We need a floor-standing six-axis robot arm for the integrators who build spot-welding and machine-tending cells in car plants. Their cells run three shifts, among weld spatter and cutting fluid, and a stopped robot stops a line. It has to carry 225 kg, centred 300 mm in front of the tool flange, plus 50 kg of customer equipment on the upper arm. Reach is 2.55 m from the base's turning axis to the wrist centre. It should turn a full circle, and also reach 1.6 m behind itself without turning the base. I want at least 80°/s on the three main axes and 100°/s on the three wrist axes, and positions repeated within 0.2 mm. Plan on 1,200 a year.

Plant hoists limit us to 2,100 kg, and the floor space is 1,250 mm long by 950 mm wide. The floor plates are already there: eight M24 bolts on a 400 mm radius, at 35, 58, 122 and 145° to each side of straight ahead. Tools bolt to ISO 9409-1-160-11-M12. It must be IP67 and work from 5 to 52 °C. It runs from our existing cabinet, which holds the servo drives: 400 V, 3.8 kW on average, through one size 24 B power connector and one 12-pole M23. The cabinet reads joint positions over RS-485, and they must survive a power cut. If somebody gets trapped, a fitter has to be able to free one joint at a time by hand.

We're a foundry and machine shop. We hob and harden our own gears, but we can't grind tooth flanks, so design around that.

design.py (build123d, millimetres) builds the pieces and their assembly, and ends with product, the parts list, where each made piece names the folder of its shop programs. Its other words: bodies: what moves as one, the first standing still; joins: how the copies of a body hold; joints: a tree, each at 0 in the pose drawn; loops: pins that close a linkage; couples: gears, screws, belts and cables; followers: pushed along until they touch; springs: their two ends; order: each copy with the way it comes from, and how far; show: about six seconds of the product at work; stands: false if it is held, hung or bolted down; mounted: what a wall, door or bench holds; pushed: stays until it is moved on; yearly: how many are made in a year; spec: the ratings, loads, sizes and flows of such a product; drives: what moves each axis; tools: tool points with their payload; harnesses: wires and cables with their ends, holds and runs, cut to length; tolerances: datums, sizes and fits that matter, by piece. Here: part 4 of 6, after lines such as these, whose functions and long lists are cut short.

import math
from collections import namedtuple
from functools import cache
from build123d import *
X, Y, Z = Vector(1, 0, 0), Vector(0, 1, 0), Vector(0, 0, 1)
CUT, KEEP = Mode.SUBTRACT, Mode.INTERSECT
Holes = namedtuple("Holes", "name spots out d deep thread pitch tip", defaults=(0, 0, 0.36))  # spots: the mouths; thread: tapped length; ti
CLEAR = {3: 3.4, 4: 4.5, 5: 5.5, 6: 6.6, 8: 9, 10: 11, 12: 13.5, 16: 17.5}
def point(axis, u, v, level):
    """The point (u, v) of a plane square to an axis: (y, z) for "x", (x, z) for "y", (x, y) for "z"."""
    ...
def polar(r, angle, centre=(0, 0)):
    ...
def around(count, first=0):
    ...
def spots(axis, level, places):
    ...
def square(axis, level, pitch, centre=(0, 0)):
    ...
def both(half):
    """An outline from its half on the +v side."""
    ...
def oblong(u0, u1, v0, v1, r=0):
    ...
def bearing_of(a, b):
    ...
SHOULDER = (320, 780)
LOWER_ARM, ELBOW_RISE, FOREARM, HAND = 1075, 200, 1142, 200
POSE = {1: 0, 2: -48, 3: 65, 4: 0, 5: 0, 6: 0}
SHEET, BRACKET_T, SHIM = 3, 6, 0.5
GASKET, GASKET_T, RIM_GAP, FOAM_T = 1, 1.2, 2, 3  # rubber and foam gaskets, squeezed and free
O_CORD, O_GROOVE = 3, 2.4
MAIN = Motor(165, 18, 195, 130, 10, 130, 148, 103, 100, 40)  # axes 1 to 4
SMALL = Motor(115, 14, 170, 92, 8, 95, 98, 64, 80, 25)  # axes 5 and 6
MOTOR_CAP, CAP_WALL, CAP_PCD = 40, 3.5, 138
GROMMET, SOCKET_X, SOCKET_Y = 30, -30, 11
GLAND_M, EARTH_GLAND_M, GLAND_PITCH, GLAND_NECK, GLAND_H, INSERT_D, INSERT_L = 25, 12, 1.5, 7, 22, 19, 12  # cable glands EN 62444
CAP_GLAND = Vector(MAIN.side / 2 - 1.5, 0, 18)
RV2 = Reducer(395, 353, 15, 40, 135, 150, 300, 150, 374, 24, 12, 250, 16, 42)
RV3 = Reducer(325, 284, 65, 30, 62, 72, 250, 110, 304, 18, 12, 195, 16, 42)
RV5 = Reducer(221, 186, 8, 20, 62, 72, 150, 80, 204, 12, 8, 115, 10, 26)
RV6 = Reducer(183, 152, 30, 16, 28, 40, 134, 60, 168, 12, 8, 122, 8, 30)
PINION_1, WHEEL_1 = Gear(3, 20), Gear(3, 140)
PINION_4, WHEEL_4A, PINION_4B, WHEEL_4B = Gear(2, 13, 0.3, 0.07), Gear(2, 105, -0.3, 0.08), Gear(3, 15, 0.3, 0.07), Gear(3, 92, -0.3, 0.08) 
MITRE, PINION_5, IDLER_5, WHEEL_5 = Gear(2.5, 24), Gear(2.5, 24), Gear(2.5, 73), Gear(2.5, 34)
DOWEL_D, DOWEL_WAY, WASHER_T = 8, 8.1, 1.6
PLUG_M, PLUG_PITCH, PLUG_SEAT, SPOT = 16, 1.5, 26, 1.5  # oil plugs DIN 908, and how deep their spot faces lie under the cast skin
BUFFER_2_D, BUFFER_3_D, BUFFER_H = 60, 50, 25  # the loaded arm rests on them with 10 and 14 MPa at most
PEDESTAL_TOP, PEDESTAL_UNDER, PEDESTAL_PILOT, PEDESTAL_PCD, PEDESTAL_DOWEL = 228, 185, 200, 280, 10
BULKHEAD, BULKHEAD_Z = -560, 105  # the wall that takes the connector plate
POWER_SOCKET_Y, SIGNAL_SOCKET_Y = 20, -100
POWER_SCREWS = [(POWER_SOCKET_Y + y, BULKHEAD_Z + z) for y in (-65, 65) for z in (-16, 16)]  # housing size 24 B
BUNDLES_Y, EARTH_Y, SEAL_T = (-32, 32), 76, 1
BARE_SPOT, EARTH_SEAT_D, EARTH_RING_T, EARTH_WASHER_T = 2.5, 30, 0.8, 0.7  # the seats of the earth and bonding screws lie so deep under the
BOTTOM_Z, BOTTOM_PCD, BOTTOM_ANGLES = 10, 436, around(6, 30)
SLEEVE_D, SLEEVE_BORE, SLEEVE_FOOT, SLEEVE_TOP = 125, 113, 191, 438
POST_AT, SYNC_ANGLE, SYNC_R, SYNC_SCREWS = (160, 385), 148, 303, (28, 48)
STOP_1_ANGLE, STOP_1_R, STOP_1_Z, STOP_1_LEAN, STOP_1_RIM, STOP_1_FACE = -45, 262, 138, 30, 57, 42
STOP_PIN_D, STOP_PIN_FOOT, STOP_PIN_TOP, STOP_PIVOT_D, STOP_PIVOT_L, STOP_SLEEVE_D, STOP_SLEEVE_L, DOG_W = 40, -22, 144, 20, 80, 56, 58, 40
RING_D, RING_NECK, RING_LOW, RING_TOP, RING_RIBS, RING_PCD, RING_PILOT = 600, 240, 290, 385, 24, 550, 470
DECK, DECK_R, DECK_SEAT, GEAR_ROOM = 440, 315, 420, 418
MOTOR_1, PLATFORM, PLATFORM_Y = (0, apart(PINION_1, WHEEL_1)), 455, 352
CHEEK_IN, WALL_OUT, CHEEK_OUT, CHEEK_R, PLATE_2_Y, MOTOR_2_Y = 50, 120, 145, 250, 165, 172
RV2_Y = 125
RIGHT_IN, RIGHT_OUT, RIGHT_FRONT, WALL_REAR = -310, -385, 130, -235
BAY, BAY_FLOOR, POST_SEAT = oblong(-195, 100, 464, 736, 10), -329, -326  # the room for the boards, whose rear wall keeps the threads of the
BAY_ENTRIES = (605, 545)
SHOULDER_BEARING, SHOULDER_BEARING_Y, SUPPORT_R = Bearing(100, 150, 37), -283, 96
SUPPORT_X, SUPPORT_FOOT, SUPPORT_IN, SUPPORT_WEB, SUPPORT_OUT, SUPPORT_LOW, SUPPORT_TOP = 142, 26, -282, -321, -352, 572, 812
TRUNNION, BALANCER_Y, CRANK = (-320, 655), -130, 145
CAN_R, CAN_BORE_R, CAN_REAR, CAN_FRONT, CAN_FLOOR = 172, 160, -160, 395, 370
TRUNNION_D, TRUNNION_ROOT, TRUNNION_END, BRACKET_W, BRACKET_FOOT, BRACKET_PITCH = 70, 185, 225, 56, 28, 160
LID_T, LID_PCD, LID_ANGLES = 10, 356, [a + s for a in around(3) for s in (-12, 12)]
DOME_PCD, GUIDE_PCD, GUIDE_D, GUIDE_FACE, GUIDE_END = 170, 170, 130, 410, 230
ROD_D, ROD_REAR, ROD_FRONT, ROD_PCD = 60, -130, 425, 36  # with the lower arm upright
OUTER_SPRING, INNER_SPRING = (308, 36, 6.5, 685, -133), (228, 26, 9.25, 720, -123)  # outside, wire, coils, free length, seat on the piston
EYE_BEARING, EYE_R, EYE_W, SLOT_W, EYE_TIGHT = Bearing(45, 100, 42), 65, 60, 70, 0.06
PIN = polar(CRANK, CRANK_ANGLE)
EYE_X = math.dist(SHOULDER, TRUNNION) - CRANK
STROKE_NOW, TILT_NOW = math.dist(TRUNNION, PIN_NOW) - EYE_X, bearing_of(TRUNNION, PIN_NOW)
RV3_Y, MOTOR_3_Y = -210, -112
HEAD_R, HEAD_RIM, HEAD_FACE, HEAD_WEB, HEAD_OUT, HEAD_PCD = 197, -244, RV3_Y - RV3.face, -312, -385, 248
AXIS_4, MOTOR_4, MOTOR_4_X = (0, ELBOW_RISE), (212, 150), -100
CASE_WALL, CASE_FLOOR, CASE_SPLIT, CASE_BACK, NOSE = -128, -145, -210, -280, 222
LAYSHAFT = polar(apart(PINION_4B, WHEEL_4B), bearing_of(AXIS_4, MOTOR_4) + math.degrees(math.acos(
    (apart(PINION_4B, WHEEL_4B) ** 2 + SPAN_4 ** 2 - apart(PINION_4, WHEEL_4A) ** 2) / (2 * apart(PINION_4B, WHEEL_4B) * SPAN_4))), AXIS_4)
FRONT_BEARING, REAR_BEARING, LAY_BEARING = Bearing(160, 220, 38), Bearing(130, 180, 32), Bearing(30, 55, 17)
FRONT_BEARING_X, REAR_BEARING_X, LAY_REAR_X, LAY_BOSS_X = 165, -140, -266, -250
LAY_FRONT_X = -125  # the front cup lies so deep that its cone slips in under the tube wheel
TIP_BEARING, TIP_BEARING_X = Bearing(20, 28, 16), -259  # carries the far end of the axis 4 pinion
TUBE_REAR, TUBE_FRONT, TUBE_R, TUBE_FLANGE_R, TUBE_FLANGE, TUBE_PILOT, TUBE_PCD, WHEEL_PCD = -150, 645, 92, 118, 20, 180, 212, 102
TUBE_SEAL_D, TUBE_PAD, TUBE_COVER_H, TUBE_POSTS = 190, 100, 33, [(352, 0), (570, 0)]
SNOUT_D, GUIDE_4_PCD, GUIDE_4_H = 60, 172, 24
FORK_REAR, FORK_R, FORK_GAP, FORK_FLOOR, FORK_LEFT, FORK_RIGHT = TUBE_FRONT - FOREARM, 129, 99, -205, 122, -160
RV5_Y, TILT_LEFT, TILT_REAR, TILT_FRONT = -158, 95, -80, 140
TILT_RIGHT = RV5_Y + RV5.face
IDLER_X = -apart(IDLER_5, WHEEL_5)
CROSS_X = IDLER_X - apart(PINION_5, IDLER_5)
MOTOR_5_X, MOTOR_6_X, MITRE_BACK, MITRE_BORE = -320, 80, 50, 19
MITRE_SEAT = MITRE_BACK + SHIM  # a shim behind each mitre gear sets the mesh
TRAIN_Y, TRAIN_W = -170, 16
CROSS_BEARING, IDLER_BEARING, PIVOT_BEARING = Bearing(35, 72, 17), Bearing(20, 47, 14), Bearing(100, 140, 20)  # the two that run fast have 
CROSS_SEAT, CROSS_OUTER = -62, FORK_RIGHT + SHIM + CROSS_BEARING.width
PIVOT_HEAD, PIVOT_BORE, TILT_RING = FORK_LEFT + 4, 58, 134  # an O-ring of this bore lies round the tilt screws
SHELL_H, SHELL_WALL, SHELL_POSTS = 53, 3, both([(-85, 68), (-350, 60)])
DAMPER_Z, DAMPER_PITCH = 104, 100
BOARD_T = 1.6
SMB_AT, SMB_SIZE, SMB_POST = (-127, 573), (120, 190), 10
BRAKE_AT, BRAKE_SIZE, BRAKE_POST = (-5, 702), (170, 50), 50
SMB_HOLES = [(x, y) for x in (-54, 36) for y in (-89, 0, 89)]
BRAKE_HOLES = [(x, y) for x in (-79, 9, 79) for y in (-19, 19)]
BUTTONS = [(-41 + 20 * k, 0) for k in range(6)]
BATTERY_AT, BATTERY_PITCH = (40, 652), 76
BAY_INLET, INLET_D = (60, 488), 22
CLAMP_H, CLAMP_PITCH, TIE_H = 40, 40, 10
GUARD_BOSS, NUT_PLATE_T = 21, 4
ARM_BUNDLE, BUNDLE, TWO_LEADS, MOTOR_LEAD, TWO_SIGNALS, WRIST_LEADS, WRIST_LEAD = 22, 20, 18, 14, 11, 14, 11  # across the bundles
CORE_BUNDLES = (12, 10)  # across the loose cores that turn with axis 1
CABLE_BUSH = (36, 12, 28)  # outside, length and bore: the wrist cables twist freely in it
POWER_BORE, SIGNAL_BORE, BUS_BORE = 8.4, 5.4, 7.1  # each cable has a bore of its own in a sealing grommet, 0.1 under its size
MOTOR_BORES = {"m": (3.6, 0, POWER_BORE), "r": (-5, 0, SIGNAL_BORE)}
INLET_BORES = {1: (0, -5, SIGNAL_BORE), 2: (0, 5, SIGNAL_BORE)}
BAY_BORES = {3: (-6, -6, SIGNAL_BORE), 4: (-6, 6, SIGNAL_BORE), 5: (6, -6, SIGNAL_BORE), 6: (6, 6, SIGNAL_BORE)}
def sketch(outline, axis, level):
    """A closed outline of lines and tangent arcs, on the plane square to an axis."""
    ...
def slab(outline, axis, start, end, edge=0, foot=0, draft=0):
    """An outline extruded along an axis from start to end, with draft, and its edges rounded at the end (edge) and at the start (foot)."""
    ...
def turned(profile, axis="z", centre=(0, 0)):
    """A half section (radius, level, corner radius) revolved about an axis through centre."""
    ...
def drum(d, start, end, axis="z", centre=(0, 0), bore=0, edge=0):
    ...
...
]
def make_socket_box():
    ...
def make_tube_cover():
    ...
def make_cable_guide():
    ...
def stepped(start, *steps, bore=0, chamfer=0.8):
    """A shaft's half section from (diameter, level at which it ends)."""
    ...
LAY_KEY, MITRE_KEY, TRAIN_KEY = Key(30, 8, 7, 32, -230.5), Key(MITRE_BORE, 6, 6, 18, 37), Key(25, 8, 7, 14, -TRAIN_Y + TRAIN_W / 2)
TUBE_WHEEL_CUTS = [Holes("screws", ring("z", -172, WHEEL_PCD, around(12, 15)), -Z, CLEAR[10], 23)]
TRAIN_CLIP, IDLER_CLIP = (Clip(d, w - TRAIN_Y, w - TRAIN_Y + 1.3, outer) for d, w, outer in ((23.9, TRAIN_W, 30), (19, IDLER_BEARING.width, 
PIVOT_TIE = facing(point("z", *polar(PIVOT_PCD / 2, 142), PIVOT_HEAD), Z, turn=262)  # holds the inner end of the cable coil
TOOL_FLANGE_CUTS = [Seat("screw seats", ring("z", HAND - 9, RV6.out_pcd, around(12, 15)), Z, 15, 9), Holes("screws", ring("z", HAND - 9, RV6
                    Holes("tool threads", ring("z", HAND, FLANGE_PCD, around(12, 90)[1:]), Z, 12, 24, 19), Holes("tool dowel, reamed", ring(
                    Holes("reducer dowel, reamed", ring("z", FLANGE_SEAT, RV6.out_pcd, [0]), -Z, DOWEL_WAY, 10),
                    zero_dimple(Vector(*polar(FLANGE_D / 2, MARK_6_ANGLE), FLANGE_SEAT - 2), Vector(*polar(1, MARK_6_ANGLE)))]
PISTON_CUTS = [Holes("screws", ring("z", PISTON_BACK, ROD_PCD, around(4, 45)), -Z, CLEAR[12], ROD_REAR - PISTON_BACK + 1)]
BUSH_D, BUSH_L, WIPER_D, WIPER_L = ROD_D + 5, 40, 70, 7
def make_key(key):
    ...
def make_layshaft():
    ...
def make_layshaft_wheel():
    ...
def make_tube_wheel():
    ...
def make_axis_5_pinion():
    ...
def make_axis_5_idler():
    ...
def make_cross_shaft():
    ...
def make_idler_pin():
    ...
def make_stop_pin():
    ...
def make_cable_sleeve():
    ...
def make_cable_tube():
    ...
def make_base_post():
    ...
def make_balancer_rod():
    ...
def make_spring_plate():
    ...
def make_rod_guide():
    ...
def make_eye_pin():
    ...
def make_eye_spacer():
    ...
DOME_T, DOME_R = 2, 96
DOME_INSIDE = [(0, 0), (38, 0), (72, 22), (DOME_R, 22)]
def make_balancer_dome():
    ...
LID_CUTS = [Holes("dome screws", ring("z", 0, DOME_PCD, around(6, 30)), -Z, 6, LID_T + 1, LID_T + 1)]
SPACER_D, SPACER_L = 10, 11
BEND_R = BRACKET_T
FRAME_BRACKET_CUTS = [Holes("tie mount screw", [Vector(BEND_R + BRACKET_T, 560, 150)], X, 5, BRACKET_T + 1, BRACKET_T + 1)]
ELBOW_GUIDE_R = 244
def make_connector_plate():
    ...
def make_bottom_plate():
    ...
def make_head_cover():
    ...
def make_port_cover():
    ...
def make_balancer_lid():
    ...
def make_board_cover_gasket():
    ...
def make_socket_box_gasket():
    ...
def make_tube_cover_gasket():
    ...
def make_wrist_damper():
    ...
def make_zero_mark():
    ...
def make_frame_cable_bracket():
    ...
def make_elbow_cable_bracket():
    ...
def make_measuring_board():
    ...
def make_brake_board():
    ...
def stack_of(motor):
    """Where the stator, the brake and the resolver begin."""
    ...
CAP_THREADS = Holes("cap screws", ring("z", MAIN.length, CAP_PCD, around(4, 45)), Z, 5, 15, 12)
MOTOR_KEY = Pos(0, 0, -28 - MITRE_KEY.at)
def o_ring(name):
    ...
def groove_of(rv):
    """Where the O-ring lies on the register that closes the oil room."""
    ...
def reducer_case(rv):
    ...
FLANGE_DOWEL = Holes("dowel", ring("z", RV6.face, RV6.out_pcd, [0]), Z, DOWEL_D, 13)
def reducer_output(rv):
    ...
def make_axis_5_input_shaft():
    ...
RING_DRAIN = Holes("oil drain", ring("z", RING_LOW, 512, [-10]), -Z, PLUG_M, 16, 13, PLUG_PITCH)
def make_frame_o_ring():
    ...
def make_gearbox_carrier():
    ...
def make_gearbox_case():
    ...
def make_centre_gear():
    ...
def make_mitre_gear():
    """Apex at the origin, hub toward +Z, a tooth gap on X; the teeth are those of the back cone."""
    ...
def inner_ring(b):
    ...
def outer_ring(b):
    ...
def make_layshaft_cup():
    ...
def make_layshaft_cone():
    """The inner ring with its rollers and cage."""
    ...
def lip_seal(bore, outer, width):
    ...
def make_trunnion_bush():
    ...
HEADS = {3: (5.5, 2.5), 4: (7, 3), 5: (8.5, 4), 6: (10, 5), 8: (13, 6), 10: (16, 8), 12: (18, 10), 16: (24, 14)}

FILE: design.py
def hexagon(across):
    return [polar(across / math.sqrt(3), a) for a in around(6)]


@cache
def screw(standard, d, length):
    head, key = HEADS[d]
    high = d if standard == "ISO4762" else 0.55 * d
    crown = [(head / 2, 0), (head / 2, d, -d / 10)] if standard == "ISO4762" else [(head / 2 + 0.25, 0), (head / 2 + 0.25, 0.5), (head * 0.38, high * 0.75), (head * 0.23, high)]
    with BuildPart() as part:
        add(turned([(0, -length), (d / 2, -length, -min(0.6, d * 0.12)), (d / 2, 0), *crown, (0, high)]))
        extrude(sketch(hexagon(key if standard == "ISO4762" else key - 1.2), "z", high), high * 0.55, -Z, mode=CUT)
    return part.part


def nut(d, across, high):
    with BuildPart() as part:
        extrude(sketch(hexagon(across), "z", 0), high, Z)
        Cylinder(d / 2, 2 * high, mode=CUT)
    return part.part


def standoff(d, across, length):
    with BuildPart() as part:
        extrude(sketch(hexagon(across), "z", 0), length, Z)
        add(drum(d, -d - 3, 0))
        add(drum(d, length - d - 5, length), mode=CUT)
    return part.part


def circlip(clip):
    with BuildPart() as part:
        add(drum(clip.outer - 1.4, clip.start, clip.end - 0.1, centre=(0.7, 0)))
        add(drum(clip.groove, clip.start, clip.end), mode=CUT)
        add(slab(oblong(-clip.outer, 0, -1.5, 1.5), "z", clip.start, clip.end), mode=CUT)
    return part.part


def large_circlip(groove, back, ends):
    """DIN 471 or DIN 472 in its groove; it narrows from its back to its ends."""
    free, seated = drum(groove.d + math.copysign(back + ends, groove.wall - groove.d), 0, math.floor(groove.deep)), drum(groove.d, 0, math.floor(groove.deep))
    with BuildPart() as part:
        add(Pos((back - ends) / 2, 0) * free - seated if groove.d < groove.wall else seated - Pos((ends - back) / 2, 0) * free)
        add(slab(oblong(-groove.d, 0, -6, 6), "z", 0, groove.deep), mode=CUT)
    return part.part


def make_grease_nipple():
    with BuildPart() as part:
        add(turned([(0, -5.5), (3, -5.5, -0.5), (3, 3), (2.2, 5), (2.2, 6.5), (3.25, 8, 1), (2, 10.5), (0, 10.5)]))
        extrude(sketch(hexagon(7), "z", 0), 3, Z)
    return part.part


def gland(d, across, bore, insert=0):
    """Body and cap nut, with the neck toward -Z; insert: the room for a rubber insert."""
    with BuildPart() as part:
        add(turned([(0, -GLAND_NECK), (d / 2, -GLAND_NECK, -0.8), (d / 2, 0), (across / 2 - 1, 0), (across / 2 - 1, GLAND_H, 2), (0, GLAND_H)]))
        for level, high in ((0, 4), (9, 8)):
            extrude(sketch(hexagon(across), "z", level), high, Z)
        add(turned(stepped(-GLAND_NECK, (bore, GLAND_H), chamfer=0)), mode=CUT)
        if insert:
            add(drum(insert, GLAND_H - 2 - INSERT_L, GLAND_H - 2), mode=CUT)
    return part.part


def make_motor_gland_insert():
    with BuildPart() as part:
        add(drum(INSERT_D, GLAND_H - 2 - INSERT_L, GLAND_H - 2))
        add([drum(d, 0, GLAND_H, centre=(u, v)) for u, v, d in MOTOR_BORES.values()], mode=CUT)
    return part.part


def make_button_boot():
    r = BOOT_D / 2 + 0.4
    return turned([(4.4, -6), (r, -6, -0.6), (r, 0), (8, 0), (8, 1.2), (5.4, 1.2), (5.4, BOOT_H + 0.8, 1), (0, BOOT_H + 0.8), (0, BOOT_H), (4.4, BOOT_H)])


def make_oil_plug():
    with BuildPart() as part:
        add(turned(stepped(-9, (PLUG_M, 0), (21, 3), chamfer=0.5)))
        extrude(sketch(hexagon(8), "z", 3), 7, -Z, mode=CUT)
    return part.part


def buffer(d):
    return turned([(0, -11), (4, -11), (4, 0), (d / 2, 0), (d / 2, BUFFER_H, 5), (0, BUFFER_H)])


def cable_clamp(bore):
    with BuildPart() as part:
        add(slab(oblong(-15, 15, -28, 28, 4), "z", 0, CLAMP_H))
        add(turned([(0, -15), (bore / 2 + 2, -15), (bore / 2, -12), (bore / 2, 12), (bore / 2 + 2, 15), (0, 15)], "x", (0, CLAMP_H / 2)), mode=CUT)
        with Locations(*[(0, s * CLAMP_PITCH / 2, CLAMP_H) for s in (1, -1)]):
            CounterBoreHole(CLEAR[6] / 2, 5.5, 6)
    return part.part


NUT_PLATE_THREADS = Holes("screws", spots("z", NUT_PLATE_T, both([(0, CLAMP_PITCH / 2)])), Z, 6, NUT_PLATE_T + 5, NUT_PLATE_T + 5)


def make_clamp_nut_plate():
    with BuildPart() as part:
        add(slab(oblong(-15, 15, -28, 28, 4), "z", 0, NUT_PLATE_T))
        add([drum(10.5, -5, 0, centre=(p.X, p.Y)) for p in NUT_PLATE_THREADS.spots])
        machine([NUT_PLATE_THREADS])
    return part.part


def make_tie_mount():
    with BuildPart() as part:
        add(slab(oblong(-8, 16, -8, 8, 3), "z", 0, TIE_H))
        add(slab(oblong(7, 13, TIE_H - 5, TIE_H - 2.5), "y", -8, 8), mode=CUT)
        with Locations((0, 0, TIE_H)):
            CounterBoreHole(CLEAR[5] / 2, 5, 6)
    return part.part


def square_grommet(bores, wall):
    """Split grommet for a square notch; the cable runs along X, the wall lies behind x = 0."""
    with BuildPart() as part:
        add(slab(oblong(-GROMMET / 2, GROMMET / 2, 0, GROMMET), "x", -wall - 3, 3))
        for x in (-wall - 3, 0):
            add(slab(oblong(-GROMMET / 2 - 3, GROMMET / 2 + 3, GASKET, GROMMET), "x", x, x + 3))
        add([drum(d, -wall - 3, 3, "x", (u, GROMMET / 2 + v)) for u, v, d in bores], mode=CUT)
    return part.part


def make_cable_bush():
    d, length, bore = CABLE_BUSH
    return turned([(bore / 2, -length, -1), (d / 2, -length, -1), (d / 2, 0), (d / 2 + 3, 0), (d / 2 + 3, 2), (bore / 2, 2, -1)])


def make_inlet_grommet():
    length = RIGHT_IN - BAY_FLOOR
    with BuildPart() as part:
        add(turned(stepped(-length, (INLET_D, 0), (INLET_D + 6, 2), chamfer=0.5)))
        add([drum(d, -length, 2, centre=(u, v)) for u, v, d in INLET_BORES.values()], mode=CUT)
    return part.part


def make_power_socket():
    with BuildPart() as part:
        add(slab(oblong(-70, 70, -21.5, 21.5, 4), "z", 0, 4))
        add(slab(oblong(-60, 60, -21.5, 21.5, 4), "z", 4, 28))
        add(slab(oblong(-55, 55, -17, 17, 2), "z", -18, 0))
        add(slab(oblong(-56, 56, -18, 18, 2), "z", 16, 28), mode=CUT)
        with Locations((0, 0, 20)), GridLocations(8, 14, 12, 2):
            Cylinder(2, 10)
        with GridLocations(130, 32, 2, 2):
            Cylinder(CLEAR[4] / 2, 8, mode=CUT)
    return part.part


def make_signal_socket():
    return turned([(0, -14), (12.5, -14), (12.5, 0), (16, 0), (16, 4), (11.5, 4), (11.5, 22), (10, 22), (10, 8), (0, 8)])


def make_battery():
    with BuildPart() as part:
        add(slab(oblong(-30, 30, -16, 16, 3), "z", 0, 18, edge=2))
        add(slab(oblong(-45, 45, -7, 7, 4), "z", 0, 4))
        with GridLocations(BATTERY_PITCH, 0, 2, 1):
            Cylinder(CLEAR[5] / 2, 8, mode=CUT)
    return part.part


def make_brake_button():
    with BuildPart() as part:
        add(slab(oblong(-6, 6, -6, 6), "z", 0, 10))
        add(drum(8, 10, BUTTON_H, edge=1))
    return part.part


# ================================================================ where every copy stands, and on which body
BASE = Rot(0, 0, 90)
FRAME = BASE * Rot(0, 0, POSE[1])
LOWER = FRAME * Pos(point("y", *SHOULDER, 0)) * Rot(0, POSE[2], 0)
UPPER = LOWER * Pos(0, 0, LOWER_ARM) * Rot(0, POSE[3], 0)
TUBE = UPPER * Pos(0, 0, ELBOW_RISE) * Rot(POSE[4], 0, 0)
FORK = TUBE * Pos(FOREARM, 0, 0)
TILT = FORK * Rot(0, POSE[5], 0)
TOOL = TILT * Rot(POSE[6], 0, 0)
CAN = FRAME * Pos(point("y", *TRUNNION, BALANCER_Y)) * Rot(0, -TILT_NOW, 0)
SLIDER = CAN * Pos(STROKE_NOW, 0, 0)
LINKS = {"base": BASE, "frame": FRAME, "lower arm": LOWER, "upper arm": UPPER, "wrist": FORK, "tilt": TILT, "flange": TOOL, "balancer": CAN, "rod": SLIDER,
         "centre gear": FRAME, "rotor 1": FRAME, "rotor 2": FRAME, "rotor 3": UPPER, "layshaft": UPPER, "rotor 4": UPPER,
         "input 5": FORK, "idler": FORK, "cross shaft": FORK, "rotor 5": FORK, "rotor 6": TILT, "stop pin": BASE * STOP_1 * Rot(STOP_1_LEAN, 0, 0)}
COPIES = {}


def stand(name, body, *places):
    COPIES.setdefault(name, []).extend((body, LINKS[body] * place) for place in places or [Location()])


def on_x(level, centre=(0, 0), turn=0):
    return facing(point("x", *centre, level), X, turn=turn)


def on_right(level, centre=(0, 0), turn=0):
    return facing(point("y", *centre, level), -Y, turn=turn)


def lifted(places, by):
    return [place * Pos(0, 0, by) for place in places]


def stand_bearing(name, outer_body, inner_body, *places, shift=Location()):
    stand(f"{name} outer ring", outer_body, *places)
    stand(f"{name} inner ring", inner_body, *[shift * place for place in places])


def stand_clamp(name, body, *places):
    stand(name, body, *places)
    stand("Cable clamp screw", body, *[place * Pos(0, s * CLAMP_PITCH / 2, CLAMP_H - 6) for place in places for s in (1, -1)])


def stand_on_washers(name, body, *places):
    stand("Washer", body, *places)
    stand(name, body, *lifted(places, WASHER_T))


def stand_gasket(name, body, place):
    stand(name, body, place * Pos(0, 0, (GASKET - GASKET_T) / 2))


def stand_reducer(axis, rv, body, place):
    stand(f"Axis {axis} reducer case", body, place)
    stand(f"Axis {axis} O-ring", body, place * Pos(0, 0, groove_of(rv)))


def stand_ties(body, *places):
    stand("Tie mount", body, *places)
    stand("Tie mount screw", body, *lifted(places, TIE_H - 6))


# base
stand("Base", "base")
stand("Cable sleeve", "base")
stand("Base post", "base", *named(BASE_CUTS, "post thread"))
stand("Zero mark", "base", Rot(0, 0, SYNC_ANGLE) * Pos(SYNC_R - BEND_R, 0, 142))
stand("Zero mark screw", "base", *lifted(named(BASE_CUTS, "zero mark screws"), BRACKET_T))
stand("Bottom plate", "base", Pos(0, 0, BOTTOM_Z - SHEET))
stand("Bottom plate screw", "base", *lifted(named(BASE_CUTS, "bottom plate screws"), SHEET))
stand("Connector plate", "base", on_x(BULKHEAD - SHEET))
stand("Connector plate screw", "base", *lifted(named(BASE_CUTS, "connector plate screws"), SHEET))
POWER_SOCKET, SIGNAL_SOCKET = (facing(Vector(BULKHEAD - SHEET, y, BULKHEAD_Z), -X) for y in (POWER_SOCKET_Y, SIGNAL_SOCKET_Y))
stand("Power socket", "base", POWER_SOCKET)
SOCKET_SEATS = [facing(p, -X) for p in spots("x", BULKHEAD - SHEET - 4, POWER_SCREWS)]
stand("Socket screw seal", "base", *SOCKET_SEATS)
stand("Socket screw", "base", *lifted(SOCKET_SEATS, SEAL_T))
stand("Socket nut", "base", *[on_x(BULKHEAD, p) for p in POWER_SCREWS])
stand("Signal socket", "base", SIGNAL_SOCKET)
stand("Signal socket nut", "base", on_x(BULKHEAD, (SIGNAL_SOCKET_Y, BULKHEAD_Z)))
stand_gasket("Socket box gasket", "base", on_x(BULKHEAD))
stand("Socket box", "base")
stand("Socket box screw", "base", *lifted(named(BOX_CUTS, "screws"), GASKET + SHEET))
stand("Core gland", "base", named(BOX_CUTS, "glands")[0])
stand("Small core gland", "base", named(BOX_CUTS, "glands")[1])
stand("Earth gland", "base", *named(BOX_CUTS, "earth gland"))
EARTH_RING = EARTH * Pos(0, 0, EARTH_WASHER_T)  # between two serrated washers: one bites into the bare iron, the other locks the screw
stand("Earth washer", "base", EARTH, EARTH_RING * Pos(0, 0, EARTH_RING_T))
stand("Earth screw", "base", EARTH_RING * Pos(0, 0, EARTH_RING_T + EARTH_WASHER_T))
stand("Bonding screw", "base", *named(BASE_CUTS, "bonding screw"))
stand("Stop pivot", "base", *lifted(named(BASE_CUTS, "stop pivot, reamed"), -STOP_PIVOT_L - 1))
stand("Stop pin", "stop pin")
stand("Stop sleeve", "stop pin", Pos(0, 0, STOP_PIN_TOP - STOP_SLEEVE_L))
stand_clamp("Base cable clamp", "base", BASE_CLAMPS[0])
stand_clamp("Small cable clamp", "base", BASE_CLAMPS[1])

# axis 1 and the frame
stand("Axis 1 gearbox carrier", "base")
stand("Carrier screw", "base", *named(BASE_CUTS, "gearbox screw seats"))
stand("Carrier O-ring", "base", Pos(0, 0, PEDESTAL_TOP + O_GROOVE / 2))
stand("Axis 1 gearbox case", "frame")
stand("Frame O-ring", "frame", Pos(0, 0, RING_TOP - O_GROOVE / 2))
stand("Axis 1 centre gear", "centre gear")
stand("Frame", "frame")
stand("Frame screw", "frame", *named(FRAME_CUTS, "gearbox screws"))
stand("Sleeve seal", "frame", Pos(0, 0, GEAR_ROOM + 1))
stand("Oil plug", "frame", *named(FRAME_CUTS, "oil plugs"))
BRACKET_PLACE = facing(Vector(FRAME_BRACKET_X + BRACKET_T + BEND_R, WALL_OUT), Y, -X)
BRACKET_TIE = facing((BRACKET_PLACE * Pos(FRAME_BRACKET_CUTS[0].spots[0])).position, -X, Z)
stand("Frame cable bracket", "frame", BRACKET_PLACE)
stand("Frame bracket screw", "frame", *lifted(named(FRAME_CUTS, "cable bracket screws"), BRACKET_T))
stand_clamp("Cable clamp", "frame", DECK_CLAMP)
stand("Large cable clamp", "frame", GUARD_CLAMP)
stand("Clamp nut plate", "frame", GUARD_CLAMP * Pos(0, 0, CLAMP_H))
stand("Guard clamp screw", "frame", *[facing(p - Y * GUARD_BOSS, -Y) for p in clamp_holes(GUARD_CLAMP).spots])  # tightened from outside
stand_ties("frame", *DECK_TIES, BRACKET_TIE)
stand("Cable guard", "frame")
stand("Cable guard screw", "frame", *lifted(named(FRAME_CUTS, "cable guard screws"), GUARD_TAB))
stand("Inlet grommet", "frame", on_right(BAY_FLOOR, BAY_INLET))
stand("Resolver cable grommet", "frame", on_right(RIGHT_OUT + GROMMET, (RIGHT_FRONT, BAY_ENTRIES[0])))
stand("Bus cable grommet", "frame", on_right(RIGHT_OUT + GROMMET, (RIGHT_FRONT, BAY_ENTRIES[1])))
SMB_POSTS, BRAKE_POSTS = ([facing(p, -Y) for p in on_bay(*where)] for where in ((SMB_AT, SMB_HOLES), (BRAKE_AT, BRAKE_HOLES)))
stand("Measuring board post", "frame", *SMB_POSTS)
stand("Brake board post", "frame", *BRAKE_POSTS)
stand("Measuring board", "frame", on_right(POST_SEAT - SMB_POST, SMB_AT))
stand("Brake board", "frame", on_right(POST_SEAT - BRAKE_POST, BRAKE_AT))
stand("Brake button", "frame", *[facing(p, -Y) for p in on_bay(BRAKE_AT, BUTTONS, POST_SEAT - BRAKE_POST - BOARD_T)])
stand("Board screw", "frame", *lifted(SMB_POSTS, SMB_POST + BOARD_T), *lifted(BRAKE_POSTS, BRAKE_POST + BOARD_T))
stand("Battery", "frame", on_right(BAY_FLOOR, BATTERY_AT))
stand("Battery screw", "frame", *lifted(named(FRAME_CUTS, "battery screws"), 4))
stand("Board cover gasket", "frame", on_right(RIGHT_OUT))
stand("Board cover", "frame")
stand("Button boot", "frame", *named(BAY_COVER_CUTS, "buttons"))
stand("Board cover screw", "frame", *lifted(named(FRAME_CUTS, "board cover screws"), BAY_FLANGE))

# axis 2 and the lower arm
AT_SHOULDER = Pos(point("y", *SHOULDER, 0))
stand_reducer(2, RV2, "frame", on_right(RV2_Y, SHOULDER))
stand("Axis 2 reducer output", "lower arm", on_right(RV2_Y))
stand("Motor plate", "frame", AT_SHOULDER)
PLATE_SEATS = [AT_SHOULDER * p for p in named(MOTOR_PLATE_CUTS, "screw seats")]
stand("Motor plate washer", "frame", *PLATE_SEATS)
stand("Axis 2 reducer screw", "frame", *lifted(PLATE_SEATS, 2))
stand("Oil plug", "frame", *[AT_SHOULDER * p for p in named(MOTOR_PLATE_CUTS, "oil plugs")])
stand("Lower arm", "lower arm")
stand("Shoulder screw", "lower arm", *named(LOWER_ARM_CUTS, "axis 2 screw seats"))
stand("Elbow screw", "lower arm", *named(LOWER_ARM_CUTS, "axis 3 screw seats"))
stand("Shoulder buffer", "lower arm", *[facing(*seat) for seat in BUFFERS_2])
stand("Elbow buffer", "lower arm", *[facing(*seat) for seat in BUFFERS_3])
stand("Hub flange", "lower arm")
stand("Hub flange screw", "lower arm", *named(HUB_FLANGE_CUTS, "screw seats"))
stand_bearing("Shoulder bearing", "frame", "lower arm", on_right(SHOULDER_BEARING_Y, SHOULDER), shift=AT_SHOULDER.inverse())
stand("Shoulder circlip", "lower arm", *named(HUB_FLANGE_CUTS, "circlip groove"))
stand("Shoulder bracket", "frame")
stand("Shoulder bracket screw", "frame", *lifted(named(FRAME_CUTS, "shoulder bracket screws"), SUPPORT_FOOT))
stand("Head cover", "lower arm", on_right(HEAD_OUT, ELBOW))
stand("Head cover screw", "lower arm", *lifted(named(LOWER_ARM_CUTS, "head cover screws"), SHEET))
stand("Port cover", "lower arm", PORT)
stand("Port cover screw", "lower arm", *lifted(named(LOWER_ARM_CUTS, "port cover screws"), SHEET))
stand_clamp("Large cable clamp", "lower arm", ARM_CLAMP)

# balancer
TRUNNIONS = [facing(point("y", *TRUNNION, BALANCER_Y + s * (TRUNNION_ROOT + 2)), Y * s) for s in (1, -1)]
stand("Trunnion bracket", "frame", *TRUNNIONS)
stand("Trunnion bush", "frame", *TRUNNIONS)
stand("Trunnion screw", "frame", *[t * p for t in TRUNNIONS for p in named(BRACKET_CUTS, "screw seats")])
stand("Balancer housing", "balancer")
stand("Rod guide", "balancer", on_x(0))
stand("Rod bush", "balancer", on_x(GUIDE_END), on_x(GUIDE_FACE - BUSH_L - WIPER_L))
stand("Rod wiper", "balancer", on_x(GUIDE_FACE - WIPER_L))
stand("Rod guide screw", "balancer", *lifted(named(CAN_CUTS, "guide screws"), GUIDE_FACE - CAN_FRONT))
stand("Outer spring", "balancer", on_x(OUTER_SPRING[4] + STROKE_NOW))
stand("Inner spring", "balancer", on_x(INNER_SPRING[4] + STROKE_NOW))
stand("Balancer lid", "balancer", on_x(CAN_REAR - LID_T))
stand("Lid screw", "balancer", *lifted(named(CAN_CUTS, "lid screws"), LID_T))
stand("Balancer dome", "balancer", on_x(CAN_REAR - LID_T - DOME_INSIDE[-1][1]))
stand("Dome screw", "balancer", *[on_x(CAN_REAR - LID_T - DOME_T) * p for p in named(LID_CUTS, "dome screws")])
stand("Balancer rod", "rod", on_x(0))
stand("Spring plate", "rod", on_x(0))
stand("Spring plate screw", "rod", *[on_x(0) * p for p in named(PISTON_CUTS, "screws")])
stand("Rod eye", "rod", Pos(EYE_X, 0, 0))
stand("Eye bearing outer ring", "rod", on_right(EYE_BEARING.width / 2, (EYE_X, 0)))
stand("Eye circlip", "rod", *[Pos(EYE_X, 0, 0) * p for p in named(EYE_CUTS, "circlip groove")])
stand("Grease nipple", "rod", *[Pos(EYE_X, 0, 0) * p for p in named(EYE_CUTS, "grease nipple")])
stand("Eye bearing inner ring", "lower arm", on_right(BALANCER_Y + EYE_BEARING.width / 2, PIN))
stand("Eye spacer", "lower arm", *[facing(point("y", *PIN, BALANCER_Y), Y * s) for s in (1, -1)])
stand("Eye pin", "lower arm", on_right(0, PIN))
stand("Eye pin screw", "lower arm", *lifted(named(LOWER_ARM_CUTS, "eye pin screws"), 10))

# axes 3 and 4
TO_TUBE = Pos(-FOREARM, 0, 0)
LAY_TURN = meshed(WHEEL_4B, POSE[4], PINION_4B, bearing_of(AXIS_4, LAYSHAFT))
stand_reducer(3, RV3, "upper arm", on_right(RV3_Y))
stand("Axis 3 reducer output", "lower arm", on_right(RV3_Y, ELBOW))
stand("Axis 3 reducer screw", "upper arm", *lifted(named(ELBOW_CUTS, "reducer screws"), RV3.flange))
stand("Elbow housing", "upper arm")

stand("Elbow cable bracket", "upper arm", facing(point("y", *polar(ELBOW_GUIDE_R, GUIDE_PLATE_ANGLE), GUIDE_PLATE_Y), Y, point("y", *polar(1, GUIDE_PLATE_ANGLE), 0)))
stand("Elbow bracket screw", "upper arm", *lifted(named(ELBOW_CUTS, "guide plate screws"), BRACKET_T))
stand_clamp("Large cable clamp", "upper arm", RING_CLAMP, CASE_CLAMP)
stand_bearing("Front tube bearing", "upper arm", "wrist", on_x(FRONT_BEARING_X, AXIS_4), shift=Pos(-FOREARM, 0, -ELBOW_RISE))
stand_bearing("Rear tube bearing", "upper arm", "wrist", on_x(REAR_BEARING_X, AXIS_4), shift=Pos(-FOREARM, 0, -ELBOW_RISE))
stand_bearing("Layshaft bearing", "upper arm", "layshaft", facing(point("x", *LAYSHAFT, LAY_FRONT_X), -X), on_x(LAY_REAR_X, LAYSHAFT))
stand("Tube seal", "upper arm", on_x(NOSE - 15, AXIS_4))
stand("Arm tube", "wrist", TO_TUBE)
stand("Tube bearing shim", "wrist", on_x(REAR_BEARING_X - SHIM - FOREARM))
stand("Layshaft shim", "upper arm", on_x(LAY_REAR_X - SHIM, LAYSHAFT))
stand("Tube wheel O-ring", "wrist", on_x(TUBE_REAR - O_GROOVE / 2 - FOREARM))
stand("Tube wheel", "wrist", on_x(-FOREARM))
stand("Tube wheel screw", "wrist", *[on_x(-FOREARM) * p for p in named(TUBE_WHEEL_CUTS, "screws")])
stand("Cable tube", "wrist", on_x(-FOREARM))
for name in ("Layshaft", "Layshaft wheel", "Layshaft key"):
    stand(name, "layshaft", on_x(0, LAYSHAFT, LAY_TURN))
stand("Pinion bearing", "upper arm", on_x(TIP_BEARING_X, MOTOR_4))
stand("Gear cover", "upper arm")
stand("Dowel", "upper arm", *lifted(named(ELBOW_CUTS, "cover dowels, reamed"), -12))
stand("Gear cover screw", "upper arm", *named(GEAR_COVER_CUTS, "screw seats"))
stand("Oil plug", "upper arm", *named(GEAR_COVER_CUTS, "oil plugs"), *named(ELBOW_CUTS, "oil plugs"))
stand("Cable tube seal", "upper arm", facing(point("x", *AXIS_4, CASE_BACK + 9), -X))
stand("Cable guide", "upper arm", facing(point("x", *AXIS_4, CASE_BACK), -X))
stand("Guide grommet", "upper arm", facing(point("x", *AXIS_4, CASE_BACK - GUIDE_4_H), -X))
stand_on_washers("Cable guide screw", "upper arm", *lifted(named(GEAR_COVER_CUTS, "guide screws"), 3))
stand("Tube cover post", "wrist", *[TO_TUBE * p for p in named(TUBE_CUTS, "cover posts")])
stand("Tube cover gasket", "wrist", TO_TUBE * facing(Y * TUBE_PAD, Y))
stand("Tube cover", "wrist", TO_TUBE * facing(Y * TUBE_PAD, Y))
stand_on_washers("Tube cover screw", "wrist", *[TO_TUBE * p for p in lifted(named(TUBE_CUTS, "cover posts"), TUBE_COVER_H)])
stand("Coil post", "wrist", FORK_TIES[1])
stand_ties("wrist", TO_TUBE * TUBE_TIE, FORK_TIES[0], *lifted(FORK_TIES[1:], COIL_POST))

# axes 5 and 6
IDLER_TURN = meshed(PINION_5, 0, IDLER_5, 0)
MITRE_TURN = 180 / MITRE.teeth
stand("Wrist fork", "wrist")
stand("Dowel", "wrist", *lifted(named(FORK_CUTS, "wrist dowel, reamed"), -12))
stand("Wrist screw", "wrist", *lifted(named(FORK_CUTS, "wrist screws"), TUBE_FLANGE))
stand("Wrist damper", "wrist", on_x(FORK_FLOOR, (0, DAMPER_Z)), on_x(FORK_FLOOR, (0, -DAMPER_Z), 180))
stand("Damper sleeve", "wrist", *named(FORK_CUTS, "damper screws"))
stand_on_washers("Wrist damper screw", "wrist", *lifted(named(FORK_CUTS, "damper screws"), SPACER_L))
for name in ("Cross shaft", "Axis 5 pinion", "Mitre key", "Train key", "Mitre gear", "Mitre shim", "Gear circlip"):
    stand(name, "cross shaft", on_right(0, (CROSS_X, 0)))
for name in ("Mitre gear", "Mitre shim"):
    stand(name, "rotor 5", facing(X * CROSS_X, -X, turn=MITRE_TURN))
stand_bearing("Cross shaft bearing", "wrist", "cross shaft", on_right(CROSS_SEAT, (CROSS_X, 0)), on_right(CROSS_OUTER, (CROSS_X, 0)))
stand("Cross shaft shim", "wrist", on_right(FORK_RIGHT + SHIM, (CROSS_X, 0)))
stand("Retaining washer", "wrist", *named(FORK_CUTS, "bearing retainers"))
stand("Retaining screw", "wrist", *lifted(named(FORK_CUTS, "bearing retainers"), WASHER_T))
for name in ("Idler pin", "Idler circlip"):
    stand(name, "wrist", on_right(0, (IDLER_X, 0)))
stand_bearing("Idler bearing", "idler", "wrist", on_right(TRAIN_Y, (IDLER_X, 0)))
stand("Axis 5 idler", "idler", on_right(0, (IDLER_X, 0), IDLER_TURN))
for name in ("Axis 5 input shaft", "Axis 5 wheel", "Gear circlip"):
    stand(name, "input 5", on_right(0, turn=meshed(IDLER_5, IDLER_TURN, WHEEL_5, 0)))
stand_reducer(5, RV5, "wrist", facing(Y * RV5_Y, Y))
stand("Axis 5 reducer output", "tilt", facing(Y * RV5_Y, Y))
stand("Tilt O-ring", "tilt", facing(Y * (TILT_RIGHT - O_GROOVE / 2), Y))
stand("Axis 5 reducer screw", "wrist", *lifted(named(FORK_CUTS, "reducer screws"), RV5.flange))
stand("Tilt screw", "tilt", *lifted(named(TILT_CUTS, "reducer 5 screws"), RV5.face - 3))
stand_gasket("Wrist gasket", "wrist", on_right(FORK_RIGHT))
stand("Wrist gear cover", "wrist")
stand("Wrist gear cover screw", "wrist", *named(SIDE_COVER_CUTS, "screw seats"))
stand("Oil plug", "wrist", *named(SIDE_COVER_CUTS, "oil plugs"))
stand("Wrist cover post", "wrist", *named(FORK_CUTS, "cover posts"))
stand("Wrist cover gasket", "wrist", facing(Y * FORK_LEFT, Y))
stand("Wrist cable cover", "wrist", facing(Y * FORK_LEFT, Y))
stand_on_washers("Wrist cover screw", "wrist", *lifted(named(FORK_CUTS, "cover posts"), SHELL_H))
stand("Tilt housing", "tilt")
stand_bearing("Pivot bearing", "wrist", "tilt", on_right(FORK_LEFT))
stand("Tilt pivot", "tilt", facing(Vector(), Y))
stand("Pivot screw", "tilt", *lifted(named(TILT_CUTS, "pivot screws"), PIVOT_HEAD - TILT_LEFT))
stand_ties("tilt", facing(Vector(), Y) * PIVOT_TIE)
stand_gasket("Tilt gasket", "tilt", on_x(BACK_RIM))
stand("Tilt cover", "tilt")
stand("Tilt cover screw", "tilt", *lifted(named(TILT_CUTS, "rear cover screws"), GASKET + 7))
stand_reducer(6, RV6, "tilt", on_x(TILT_FRONT))
stand("Axis 6 reducer output", "flange", on_x(TILT_FRONT))
stand("Axis 6 reducer screw", "tilt", *lifted(named(TILT_CUTS, "reducer 6 screws"), RV6.flange))
stand("Tool flange", "flange", on_x(0))
stand("Tool flange screw", "flange", *[on_x(0) * p for p in named(TOOL_FLANGE_CUTS, "screw seats")])

# motors: each one's own X points to its cable outlet
MOTORS = {1: ("frame", facing(Vector(*MOTOR_1, PLATFORM), Z)), 2: ("frame", facing(point("y", *SHOULDER, MOTOR_2_Y), Y, -Z)),
          3: ("upper arm", facing(Y * MOTOR_3_Y, Y, -X)), 4: ("upper arm", facing(point("x", *MOTOR_4, MOTOR_4_X), X, -Z)),
          5: ("wrist", facing(X * MOTOR_5_X, -X)), 6: ("tilt", facing(X * MOTOR_6_X, -X))}
for axis, (body, place) in MOTORS.items():
    size, motor = ("Main", MAIN) if axis < 5 else ("Wrist", SMALL)
    for name in ("housing", "stator", "brake"):
        stand(f"{size} motor {name}", body, place)
    stand(f"{size} motor resolver", body, place * Pos(0, 0, stack_of(motor)[2]))
    stand(f"{size} motor rotor", f"rotor {axis}", place * Rot(0, 0, MITRE_TURN * (axis == 5)))
    stand(f"{size} motor O-ring", body, place * Pos(0, 0, O_GROOVE / 2))
    stand(f"{size} motor screw", body, *[place * Pos(p) for p in square("z", motor.flange, motor.pitch)])
    if motor is MAIN:
        stand_gasket("Motor cap gasket", body, place * Pos(0, 0, MAIN.length))
        for name in ("Motor gland", "Motor gland insert"):
            stand(name, body, place * Pos(0, 0, MAIN.length + GASKET) * facing(CAP_GLAND, X))
        stand("Motor cap", body, place * Pos(0, 0, MAIN.length + GASKET))
        stand("Motor cap screw", body, *[place * Pos(p + Z * (GASKET + MOTOR_CAP)) for p in CAP_THREADS.spots])
    else:
        stand("Mitre key", f"rotor {axis}", place * Rot(0, 0, MITRE_TURN * (axis == 5)) * MOTOR_KEY)
stand("Oil plug", "frame", *named([RING_DRAIN], "oil drain"))
stand("Oil plug", "tilt", *named(TILT_CUTS, "oil plugs"))
stand("Dowel", "base", *lifted(named(BASE_CUTS, "gearbox dowel, reamed"), -12))
stand("Dowel", "flange", *[on_x(TILT_FRONT) * p for p in lifted(named([FLANGE_DOWEL], "dowel"), -12)])
stand("Axis 1 pinion", "rotor 1", MOTORS[1][1] * Rot(0, 0, meshed(WHEEL_1, 0, PINION_1, 90)))
stand("Axis 2 input gear", "rotor 2", MOTORS[2][1])
stand("Axis 3 input gear", "rotor 3", MOTORS[3][1])
stand("Axis 4 pinion", "rotor 4", on_x(MOTOR_4_X, MOTOR_4, meshed(WHEEL_4A, LAY_TURN, PINION_4, bearing_of(LAYSHAFT, MOTOR_4))))
stand("Axis 6 input gear", "rotor 6", MOTORS[6][1])

# Cap screws are class 12.9. All screws but the earth and bonding screws and those on plastic covers go in with medium thread lock, which also seals those that stand in oil.
CAP, BUTTON = "ISO4762", "ISO7380"
SCREWS = {"Earth screw": (CAP, 6, 12), "Retaining screw": (BUTTON, 6, 12), "Zero mark screw": (BUTTON, 6, 16), "Bottom plate screw": (BUTTON, 6, 12), "Connector plate screw": (BUTTON, 6, 12), "Socket screw": (CAP, 4, 16), "Cable clamp screw": (CAP, 6, 45),
          "Carrier screw": (CAP, 16, 70), "Frame screw": (CAP, 16, 60), "Frame bracket screw": (BUTTON, 6, 16), "Tie mount screw": (CAP, 5, 10), "Cable guard screw": (CAP, 8, 30),
          "Board screw": (CAP, 3, 6), "Battery screw": (CAP, 5, 12), "Board cover screw": (CAP, 6, 20), "Axis 2 reducer screw": (CAP, 12, 100), "Shoulder screw": (CAP, 16, 55),
          "Elbow screw": (CAP, 16, 55), "Hub flange screw": (CAP, 10, 30), "Head cover screw": (BUTTON, 6, 12), "Port cover screw": (BUTTON, 6, 12), "Trunnion screw": (CAP, 16, 50),
          "Rod guide screw": (CAP, 10, 30), "Lid screw": (CAP, 12, 30), "Dome screw": (BUTTON, 6, 12), "Spring plate screw": (CAP, 12, 50), "Eye pin screw": (CAP, 8, 25),
          "Axis 3 reducer screw": (CAP, 12, 50), "Elbow bracket screw": (BUTTON, 6, 16), "Tube wheel screw": (CAP, 10, 40), "Gear cover screw": (CAP, 8, 30), "Cable guide screw": (BUTTON, 6, 12),
          "Tube cover screw": (BUTTON, 6, 12), "Wrist screw": (CAP, 10, 40), "Wrist damper screw": (BUTTON, 6, 20), "Axis 5 reducer screw": (CAP, 8, 35), "Tilt screw": (CAP, 10, 90),
          "Wrist gear cover screw": (CAP, 6, 20), "Wrist cover screw": (BUTTON, 6, 12), "Pivot screw": (BUTTON, 6, 40), "Tilt cover screw": (CAP, 5, 16), "Axis 6 reducer screw": (CAP, 8, 30),
          "Tool flange screw": (CAP, 8, 25), "Main motor screw": (CAP, 10, 35), "Wrist motor screw": (CAP, 8, 25), "Motor cap screw": (CAP, 5, 50),
          "Bonding screw": (BUTTON, 8, 12), "Guard clamp screw": (CAP, 6, 65), "Shoulder bracket screw": (CAP, 16, 50), "Socket box screw": (CAP, 5, 12)}


def copies(name, shape):
    return [place * shape for _, place in COPIES[name]]


def screws(name):
    return copies(name, screw(*SCREWS[name]))


def fitted(spring):
    return CAN_FLOOR - spring[4] - STROKE_NOW


def make_outer_spring():
    return drum(OUTER_SPRING[0], 0, fitted(OUTER_SPRING), bore=OUTER_SPRING[0] - 2 * OUTER_SPRING[1])


def make_inner_spring():
    return drum(INNER_SPRING[0], 0, fitted(INNER_SPRING), bore=INNER_SPRING[0] - 2 * INNER_SPRING[1])


if __name__ == "__main__":
    assembly = Compound(children=[
        *copies("Base", make_base()),  # Base
        *copies("Cable sleeve", make_cable_sleeve()),  # Cable sleeve
        *copies("Base post", make_base_post()),  # Base post
        *copies("Zero mark", make_zero_mark()),  # Zero mark
        *screws("Zero mark screw"),  # Zero mark screw
        *copies("Bottom plate", make_bottom_plate()),  # Bottom plate
        *screws("Bottom plate screw"),  # Bottom plate screw
        *copies("Connector plate", make_connector_plate()),  # Connector plate
        *screws("Connector plate screw"),  # Connector plate screw
        *copies("Power socket", make_power_socket()),  # Power socket
        *copies("Socket screw seal", drum(7, 0, SEAL_T, bore=4.1)),  # Socket screw seal
        *screws("Socket screw"),  # Socket screw
        *copies("Socket nut", nut(4, 7, 3.2)),  # Socket nut
        *copies("Signal socket", make_signal_socket()),  # Signal socket
        *copies("Signal socket nut", nut(25, 30, 4)),  # Signal socket nut
        *copies("Socket box gasket", make_socket_box_gasket()),  # Socket box gasket
        *copies("Socket box", make_socket_box()),  # Socket box
        *screws("Socket box screw"),  # Socket box screw
        *copies("Core gland", gland(GLAND_M, 29, CORE_BUNDLES[0])),  # Core gland
        *copies("Small core gland", gland(GLAND_M, 29, CORE_BUNDLES[1])),  # Small core gland
        *copies("Earth gland", gland(EARTH_GLAND_M, 15, 3.7)),  # Earth gland
        *copies("Earth washer", drum(11, 0, EARTH_WASHER_T, bore=6.4)),  # Earth washer
        *screws("Earth screw"),  # Earth screw
        *screws("Bonding screw"),  # Bonding screw
        *copies("Stop pivot", turned(stepped(0, (STOP_PIVOT_D, STOP_PIVOT_L), chamfer=2))),  # Stop pivot
        *copies("Stop pin", make_stop_pin()),  # Stop pin
        *copies("Stop sleeve", drum(STOP_SLEEVE_D, 0, STOP_SLEEVE_L, bore=STOP_PIN_D - 1)),  # Stop sleeve
        *copies("Cable clamp", cable_clamp(BUNDLE)),  # Cable clamp
        *screws("Cable clamp screw"),  # Cable clamp screw
        *copies("Base cable clamp", cable_clamp(CORE_BUNDLES[0])),  # Base cable clamp
        *copies("Small cable clamp", cable_clamp(CORE_BUNDLES[1])),  # Small cable clamp
        *copies("Axis 1 gearbox carrier", make_gearbox_carrier()),  # Axis 1 gearbox carrier
        *screws("Carrier screw"),  # Carrier screw
        *copies("Carrier O-ring", o_ring("Carrier O-ring")),  # Carrier O-ring
        *copies("Axis 1 gearbox case", make_gearbox_case()),  # Axis 1 gearbox case
        *copies("Frame O-ring", make_frame_o_ring()),  # Frame O-ring
        *copies("Axis 1 centre gear", make_centre_gear()),  # Axis 1 centre gear
        *copies("Frame", make_frame()),  # Frame
        *screws("Frame screw"),  # Frame screw
        *copies("Sleeve seal", lip_seal(SLEEVE_D, 150, 12)),  # Sleeve seal
        *copies("Oil plug", make_oil_plug()),  # Oil plug
        *copies("Frame cable bracket", make_frame_cable_bracket()),  # Frame cable bracket
        *screws("Frame bracket screw"),  # Frame bracket screw
        *copies("Large cable clamp", cable_clamp(ARM_BUNDLE)),  # Large cable clamp
        *copies("Clamp nut plate", make_clamp_nut_plate()),  # Clamp nut plate
        *screws("Guard clamp screw"),  # Guard clamp screw
        *copies("Tie mount", make_tie_mount()),  # Tie mount
        *screws("Tie mount screw"),  # Tie mount screw
        *copies("Cable guard", make_cable_guard()),  # Cable guard
        *screws("Cable guard screw"),  # Cable guard screw
        *copies("Inlet grommet", make_inlet_grommet()),  # Inlet grommet
        *copies("Resolver cable grommet", square_grommet(BAY_BORES.values(), 30)),  # Resolver cable grommet
        *copies("Bus cable grommet", square_grommet([(0, 0, BUS_BORE)], 30)),  # Bus cable grommet
        *copies("Measuring board post", standoff(3, 5.5, SMB_POST)),  # Measuring board post
        *copies("Brake board post", standoff(3, 5.5, BRAKE_POST)),  # Brake board post
        *copies("Measuring board", make_measuring_board()),  # Measuring board
        *copies("Brake board", make_brake_board()),  # Brake board
        *copies("Brake button", make_brake_button()),  # Brake button
        *screws("Board screw"),  # Board screw
        *copies("Battery", make_battery()),  # Battery
        *screws("Battery screw"),  # Battery screw
        *copies("Board cover gasket", make_board_cover_gasket()),  # Board cover gasket
        *copies("Board cover", make_board_cover()),  # Board cover
        *copies("Button boot", make_button_boot()),  # Button boot
        *screws("Board cover screw"),  # Board cover screw
        *copies("Axis 2 reducer case", reducer_case(RV2)),  # Axis 2 reducer case
        *copies("Axis 2 O-ring", o_ring("Axis 2 O-ring")),  # Axis 2 O-ring
        *copies("Axis 2 reducer output", reducer_output(RV2)),  # Axis 2 reducer output
        *copies("Motor plate", make_motor_plate()),  # Motor plate
        *copies("Motor plate washer", drum(20, 0, 2, bore=13)),  # Motor plate washer
        *screws("Axis 2 reducer screw"),  # Axis 2 reducer screw
        *copies("Lower arm", make_lower_arm()),  # Lower arm
        *screws("Shoulder screw"),  # Shoulder screw
        *screws("Elbow screw"),  # Elbow screw
        *copies("Shoulder buffer", buffer(BUFFER_2_D)),  # Shoulder buffer
        *copies("Elbow buffer", buffer(BUFFER_3_D)),  # Elbow buffer
        *copies("Hub flange", make_hub_flange()),  # Hub flange
        *screws("Hub flange screw"),  # Hub flange screw
        *copies("Shoulder bearing outer ring", outer_ring(SHOULDER_BEARING)),  # Shoulder bearing outer ring
        *copies("Shoulder bearing inner ring", inner_ring(SHOULDER_BEARING)),  # Shoulder bearing inner ring
        *copies("Shoulder circlip", large_circlip(HUB_GROOVE, 9, 3.5)),  # Shoulder circlip
        *copies("Shoulder bracket", make_shoulder_bracket()),  # Shoulder bracket
        *screws("Shoulder bracket screw"),  # Shoulder bracket screw
        *copies("Head cover", make_head_cover()),  # Head cover
        *screws("Head cover screw"),  # Head cover screw
        *copies("Port cover", make_port_cover()),  # Port cover
        *screws("Port cover screw"),  # Port cover screw
        *copies("Trunnion bracket", make_trunnion_bracket()),  # Trunnion bracket
        *copies("Trunnion bush", make_trunnion_bush()),  # Trunnion bush
        *screws("Trunnion screw"),  # Trunnion screw
        *copies("Balancer housing", make_balancer_housing()),  # Balancer housing
        *copies("Rod guide", make_rod_guide()),  # Rod guide
        *copies("Rod bush", drum(BUSH_D, 0, BUSH_L, bore=ROD_D)),  # Rod bush
        *copies("Rod wiper", drum(WIPER_D, 0, WIPER_L, bore=ROD_D)),  # Rod wiper
        *screws("Rod guide screw"),  # Rod guide screw
        *copies("Outer spring", make_outer_spring()),  # Outer spring
        *copies("Inner spring", make_inner_spring()),  # Inner spring
        *copies("Balancer lid", make_balancer_lid()),  # Balancer lid
        *screws("Lid screw"),  # Lid screw
        *copies("Balancer dome", make_balancer_dome()),  # Balancer dome
        *screws("Dome screw"),  # Dome screw
        *copies("Balancer rod", make_balancer_rod()),  # Balancer rod
        *copies("Spring plate", make_spring_plate()),  # Spring plate
        *screws("Spring plate screw"),  # Spring plate screw
        *copies("Rod eye", make_rod_eye()),  # Rod eye
        *copies("Eye bearing outer ring", outer_ring(EYE_BEARING)),  # Eye bearing outer ring
        *copies("Eye bearing inner ring", inner_ring(EYE_BEARING)),  # Eye bearing inner ring
        *copies("Eye circlip", large_circlip(EYE_GROOVE, 8.4, 3.5)),  # Eye circlip
        *copies("Grease nipple", make_grease_nipple()),  # Grease nipple
        *copies("Eye spacer", make_eye_spacer()),  # Eye spacer
        *copies("Eye pin", make_eye_pin()),  # Eye pin
        *screws("Eye pin screw"),  # Eye pin screw
        *copies("Axis 3 reducer case", reducer_case(RV3)),  # Axis 3 reducer case
        *copies("Axis 3 O-ring", o_ring("Axis 3 O-ring")),  # Axis 3 O-ring
        *copies("Axis 3 reducer output", reducer_output(RV3)),  # Axis 3 reducer output
        *screws("Axis 3 reducer screw"),  # Axis 3 reducer screw
        *copies("Elbow housing", make_elbow_housing()),  # Elbow housing
        *copies("Elbow cable bracket", make_elbow_cable_bracket()),  # Elbow cable bracket
        *screws("Elbow bracket screw"),  # Elbow bracket screw
        *copies("Front tube bearing outer ring", outer_ring(FRONT_BEARING)),  # Front tube bearing outer ring

        *copies("Front tube bearing inner ring", inner_ring(FRONT_BEARING)),  # Front tube bearing inner ring
        *copies("Rear tube bearing outer ring", outer_ring(REAR_BEARING)),  # Rear tube bearing outer ring
        *copies("Rear tube bearing inner ring", inner_ring(REAR_BEARING)),  # Rear tube bearing inner ring
        *copies("Layshaft bearing outer ring", make_layshaft_cup()),  # Layshaft bearing outer ring
        *copies("Layshaft bearing inner ring", make_layshaft_cone()),  # Layshaft bearing inner ring
        *copies("Tube seal", lip_seal(TUBE_SEAL_D, FRONT_BEARING.outer, 15)),  # Tube seal
        *copies("Arm tube", make_arm_tube()),  # Arm tube
        *copies("Tube bearing shim", drum(148, 0, SHIM, bore=REAR_BEARING.bore + 0.2)),  # Tube bearing shim
        *copies("Layshaft shim", drum(LAY_BEARING.outer - 0.2, 0, SHIM, bore=45)),  # Layshaft shim
        *copies("Tube wheel O-ring", o_ring("Tube wheel O-ring")),  # Tube wheel O-ring
        *copies("Tube wheel", make_tube_wheel()),  # Tube wheel
        *screws("Tube wheel screw"),  # Tube wheel screw
        *copies("Cable tube", make_cable_tube()),  # Cable tube
        *copies("Layshaft", make_layshaft()),  # Layshaft
        *copies("Layshaft wheel", make_layshaft_wheel()),  # Layshaft wheel
        *copies("Layshaft key", make_key(LAY_KEY)),  # Layshaft key
        *copies("Pinion bearing", turned(stepped(0, (TIP_BEARING.outer, TIP_BEARING.width), bore=TIP_BEARING.bore + 0.03, chamfer=0.3))),  # Pinion bearing
        *copies("Gear cover", make_gear_cover()),  # Gear cover
        *copies("Dowel", turned(stepped(0, (DOWEL_D, 20)))),  # Dowel
        *screws("Gear cover screw"),  # Gear cover screw
        *copies("Cable tube seal", lip_seal(SNOUT_D, 80, 8)),  # Cable tube seal
        *copies("Cable guide", make_cable_guide()),  # Cable guide
        *copies("Guide grommet", make_cable_bush()),  # Guide grommet
        *copies("Washer", drum(12, 0, WASHER_T, bore=6.4)),  # Washer
        *screws("Cable guide screw"),  # Cable guide screw
        *copies("Tube cover post", standoff(6, 10, TUBE_COVER_H - SHELL_WALL)),  # Tube cover post
        *copies("Tube cover gasket", make_tube_cover_gasket()),  # Tube cover gasket
        *copies("Tube cover", make_tube_cover()),  # Tube cover
        *screws("Tube cover screw"),  # Tube cover screw
        *copies("Wrist fork", make_wrist_fork()),  # Wrist fork
        *screws("Wrist screw"),  # Wrist screw
        *copies("Wrist damper", make_wrist_damper()),  # Wrist damper
        *copies("Damper sleeve", drum(SPACER_D, 0, SPACER_L, bore=6.4)),  # Damper sleeve
        *screws("Wrist damper screw"),  # Wrist damper screw
        *copies("Cross shaft", make_cross_shaft()),  # Cross shaft
        *copies("Axis 5 pinion", make_axis_5_pinion()),  # Axis 5 pinion
        *copies("Mitre key", make_key(MITRE_KEY)),  # Mitre key
        *copies("Train key", make_key(TRAIN_KEY)),  # Train key
        *copies("Mitre gear", make_mitre_gear()),  # Mitre gear
        *copies("Mitre shim", drum(26, MITRE_BACK, MITRE_SEAT, bore=MITRE_BORE + 0.1)),  # Mitre shim
        *copies("Cross shaft shim", drum(CROSS_BEARING.outer - 0.2, 0, SHIM, bore=56)),  # Cross shaft shim
        *copies("Gear circlip", circlip(TRAIN_CLIP)),  # Gear circlip
        *copies("Cross shaft bearing outer ring", outer_ring(CROSS_BEARING)),  # Cross shaft bearing outer ring
        *copies("Cross shaft bearing inner ring", inner_ring(CROSS_BEARING)),  # Cross shaft bearing inner ring
        *copies("Retaining washer", drum(18, 0, WASHER_T, bore=6.4)),  # Retaining washer
        *screws("Retaining screw"),  # Retaining screw
        *copies("Idler pin", make_idler_pin()),  # Idler pin
        *copies("Idler circlip", circlip(IDLER_CLIP)),  # Idler circlip
        *copies("Idler bearing outer ring", outer_ring(IDLER_BEARING)),  # Idler bearing outer ring
        *copies("Idler bearing inner ring", inner_ring(IDLER_BEARING)),  # Idler bearing inner ring
        *copies("Axis 5 idler", make_axis_5_idler()),  # Axis 5 idler
        *copies("Axis 5 input shaft", make_axis_5_input_shaft()),  # Axis 5 input shaft
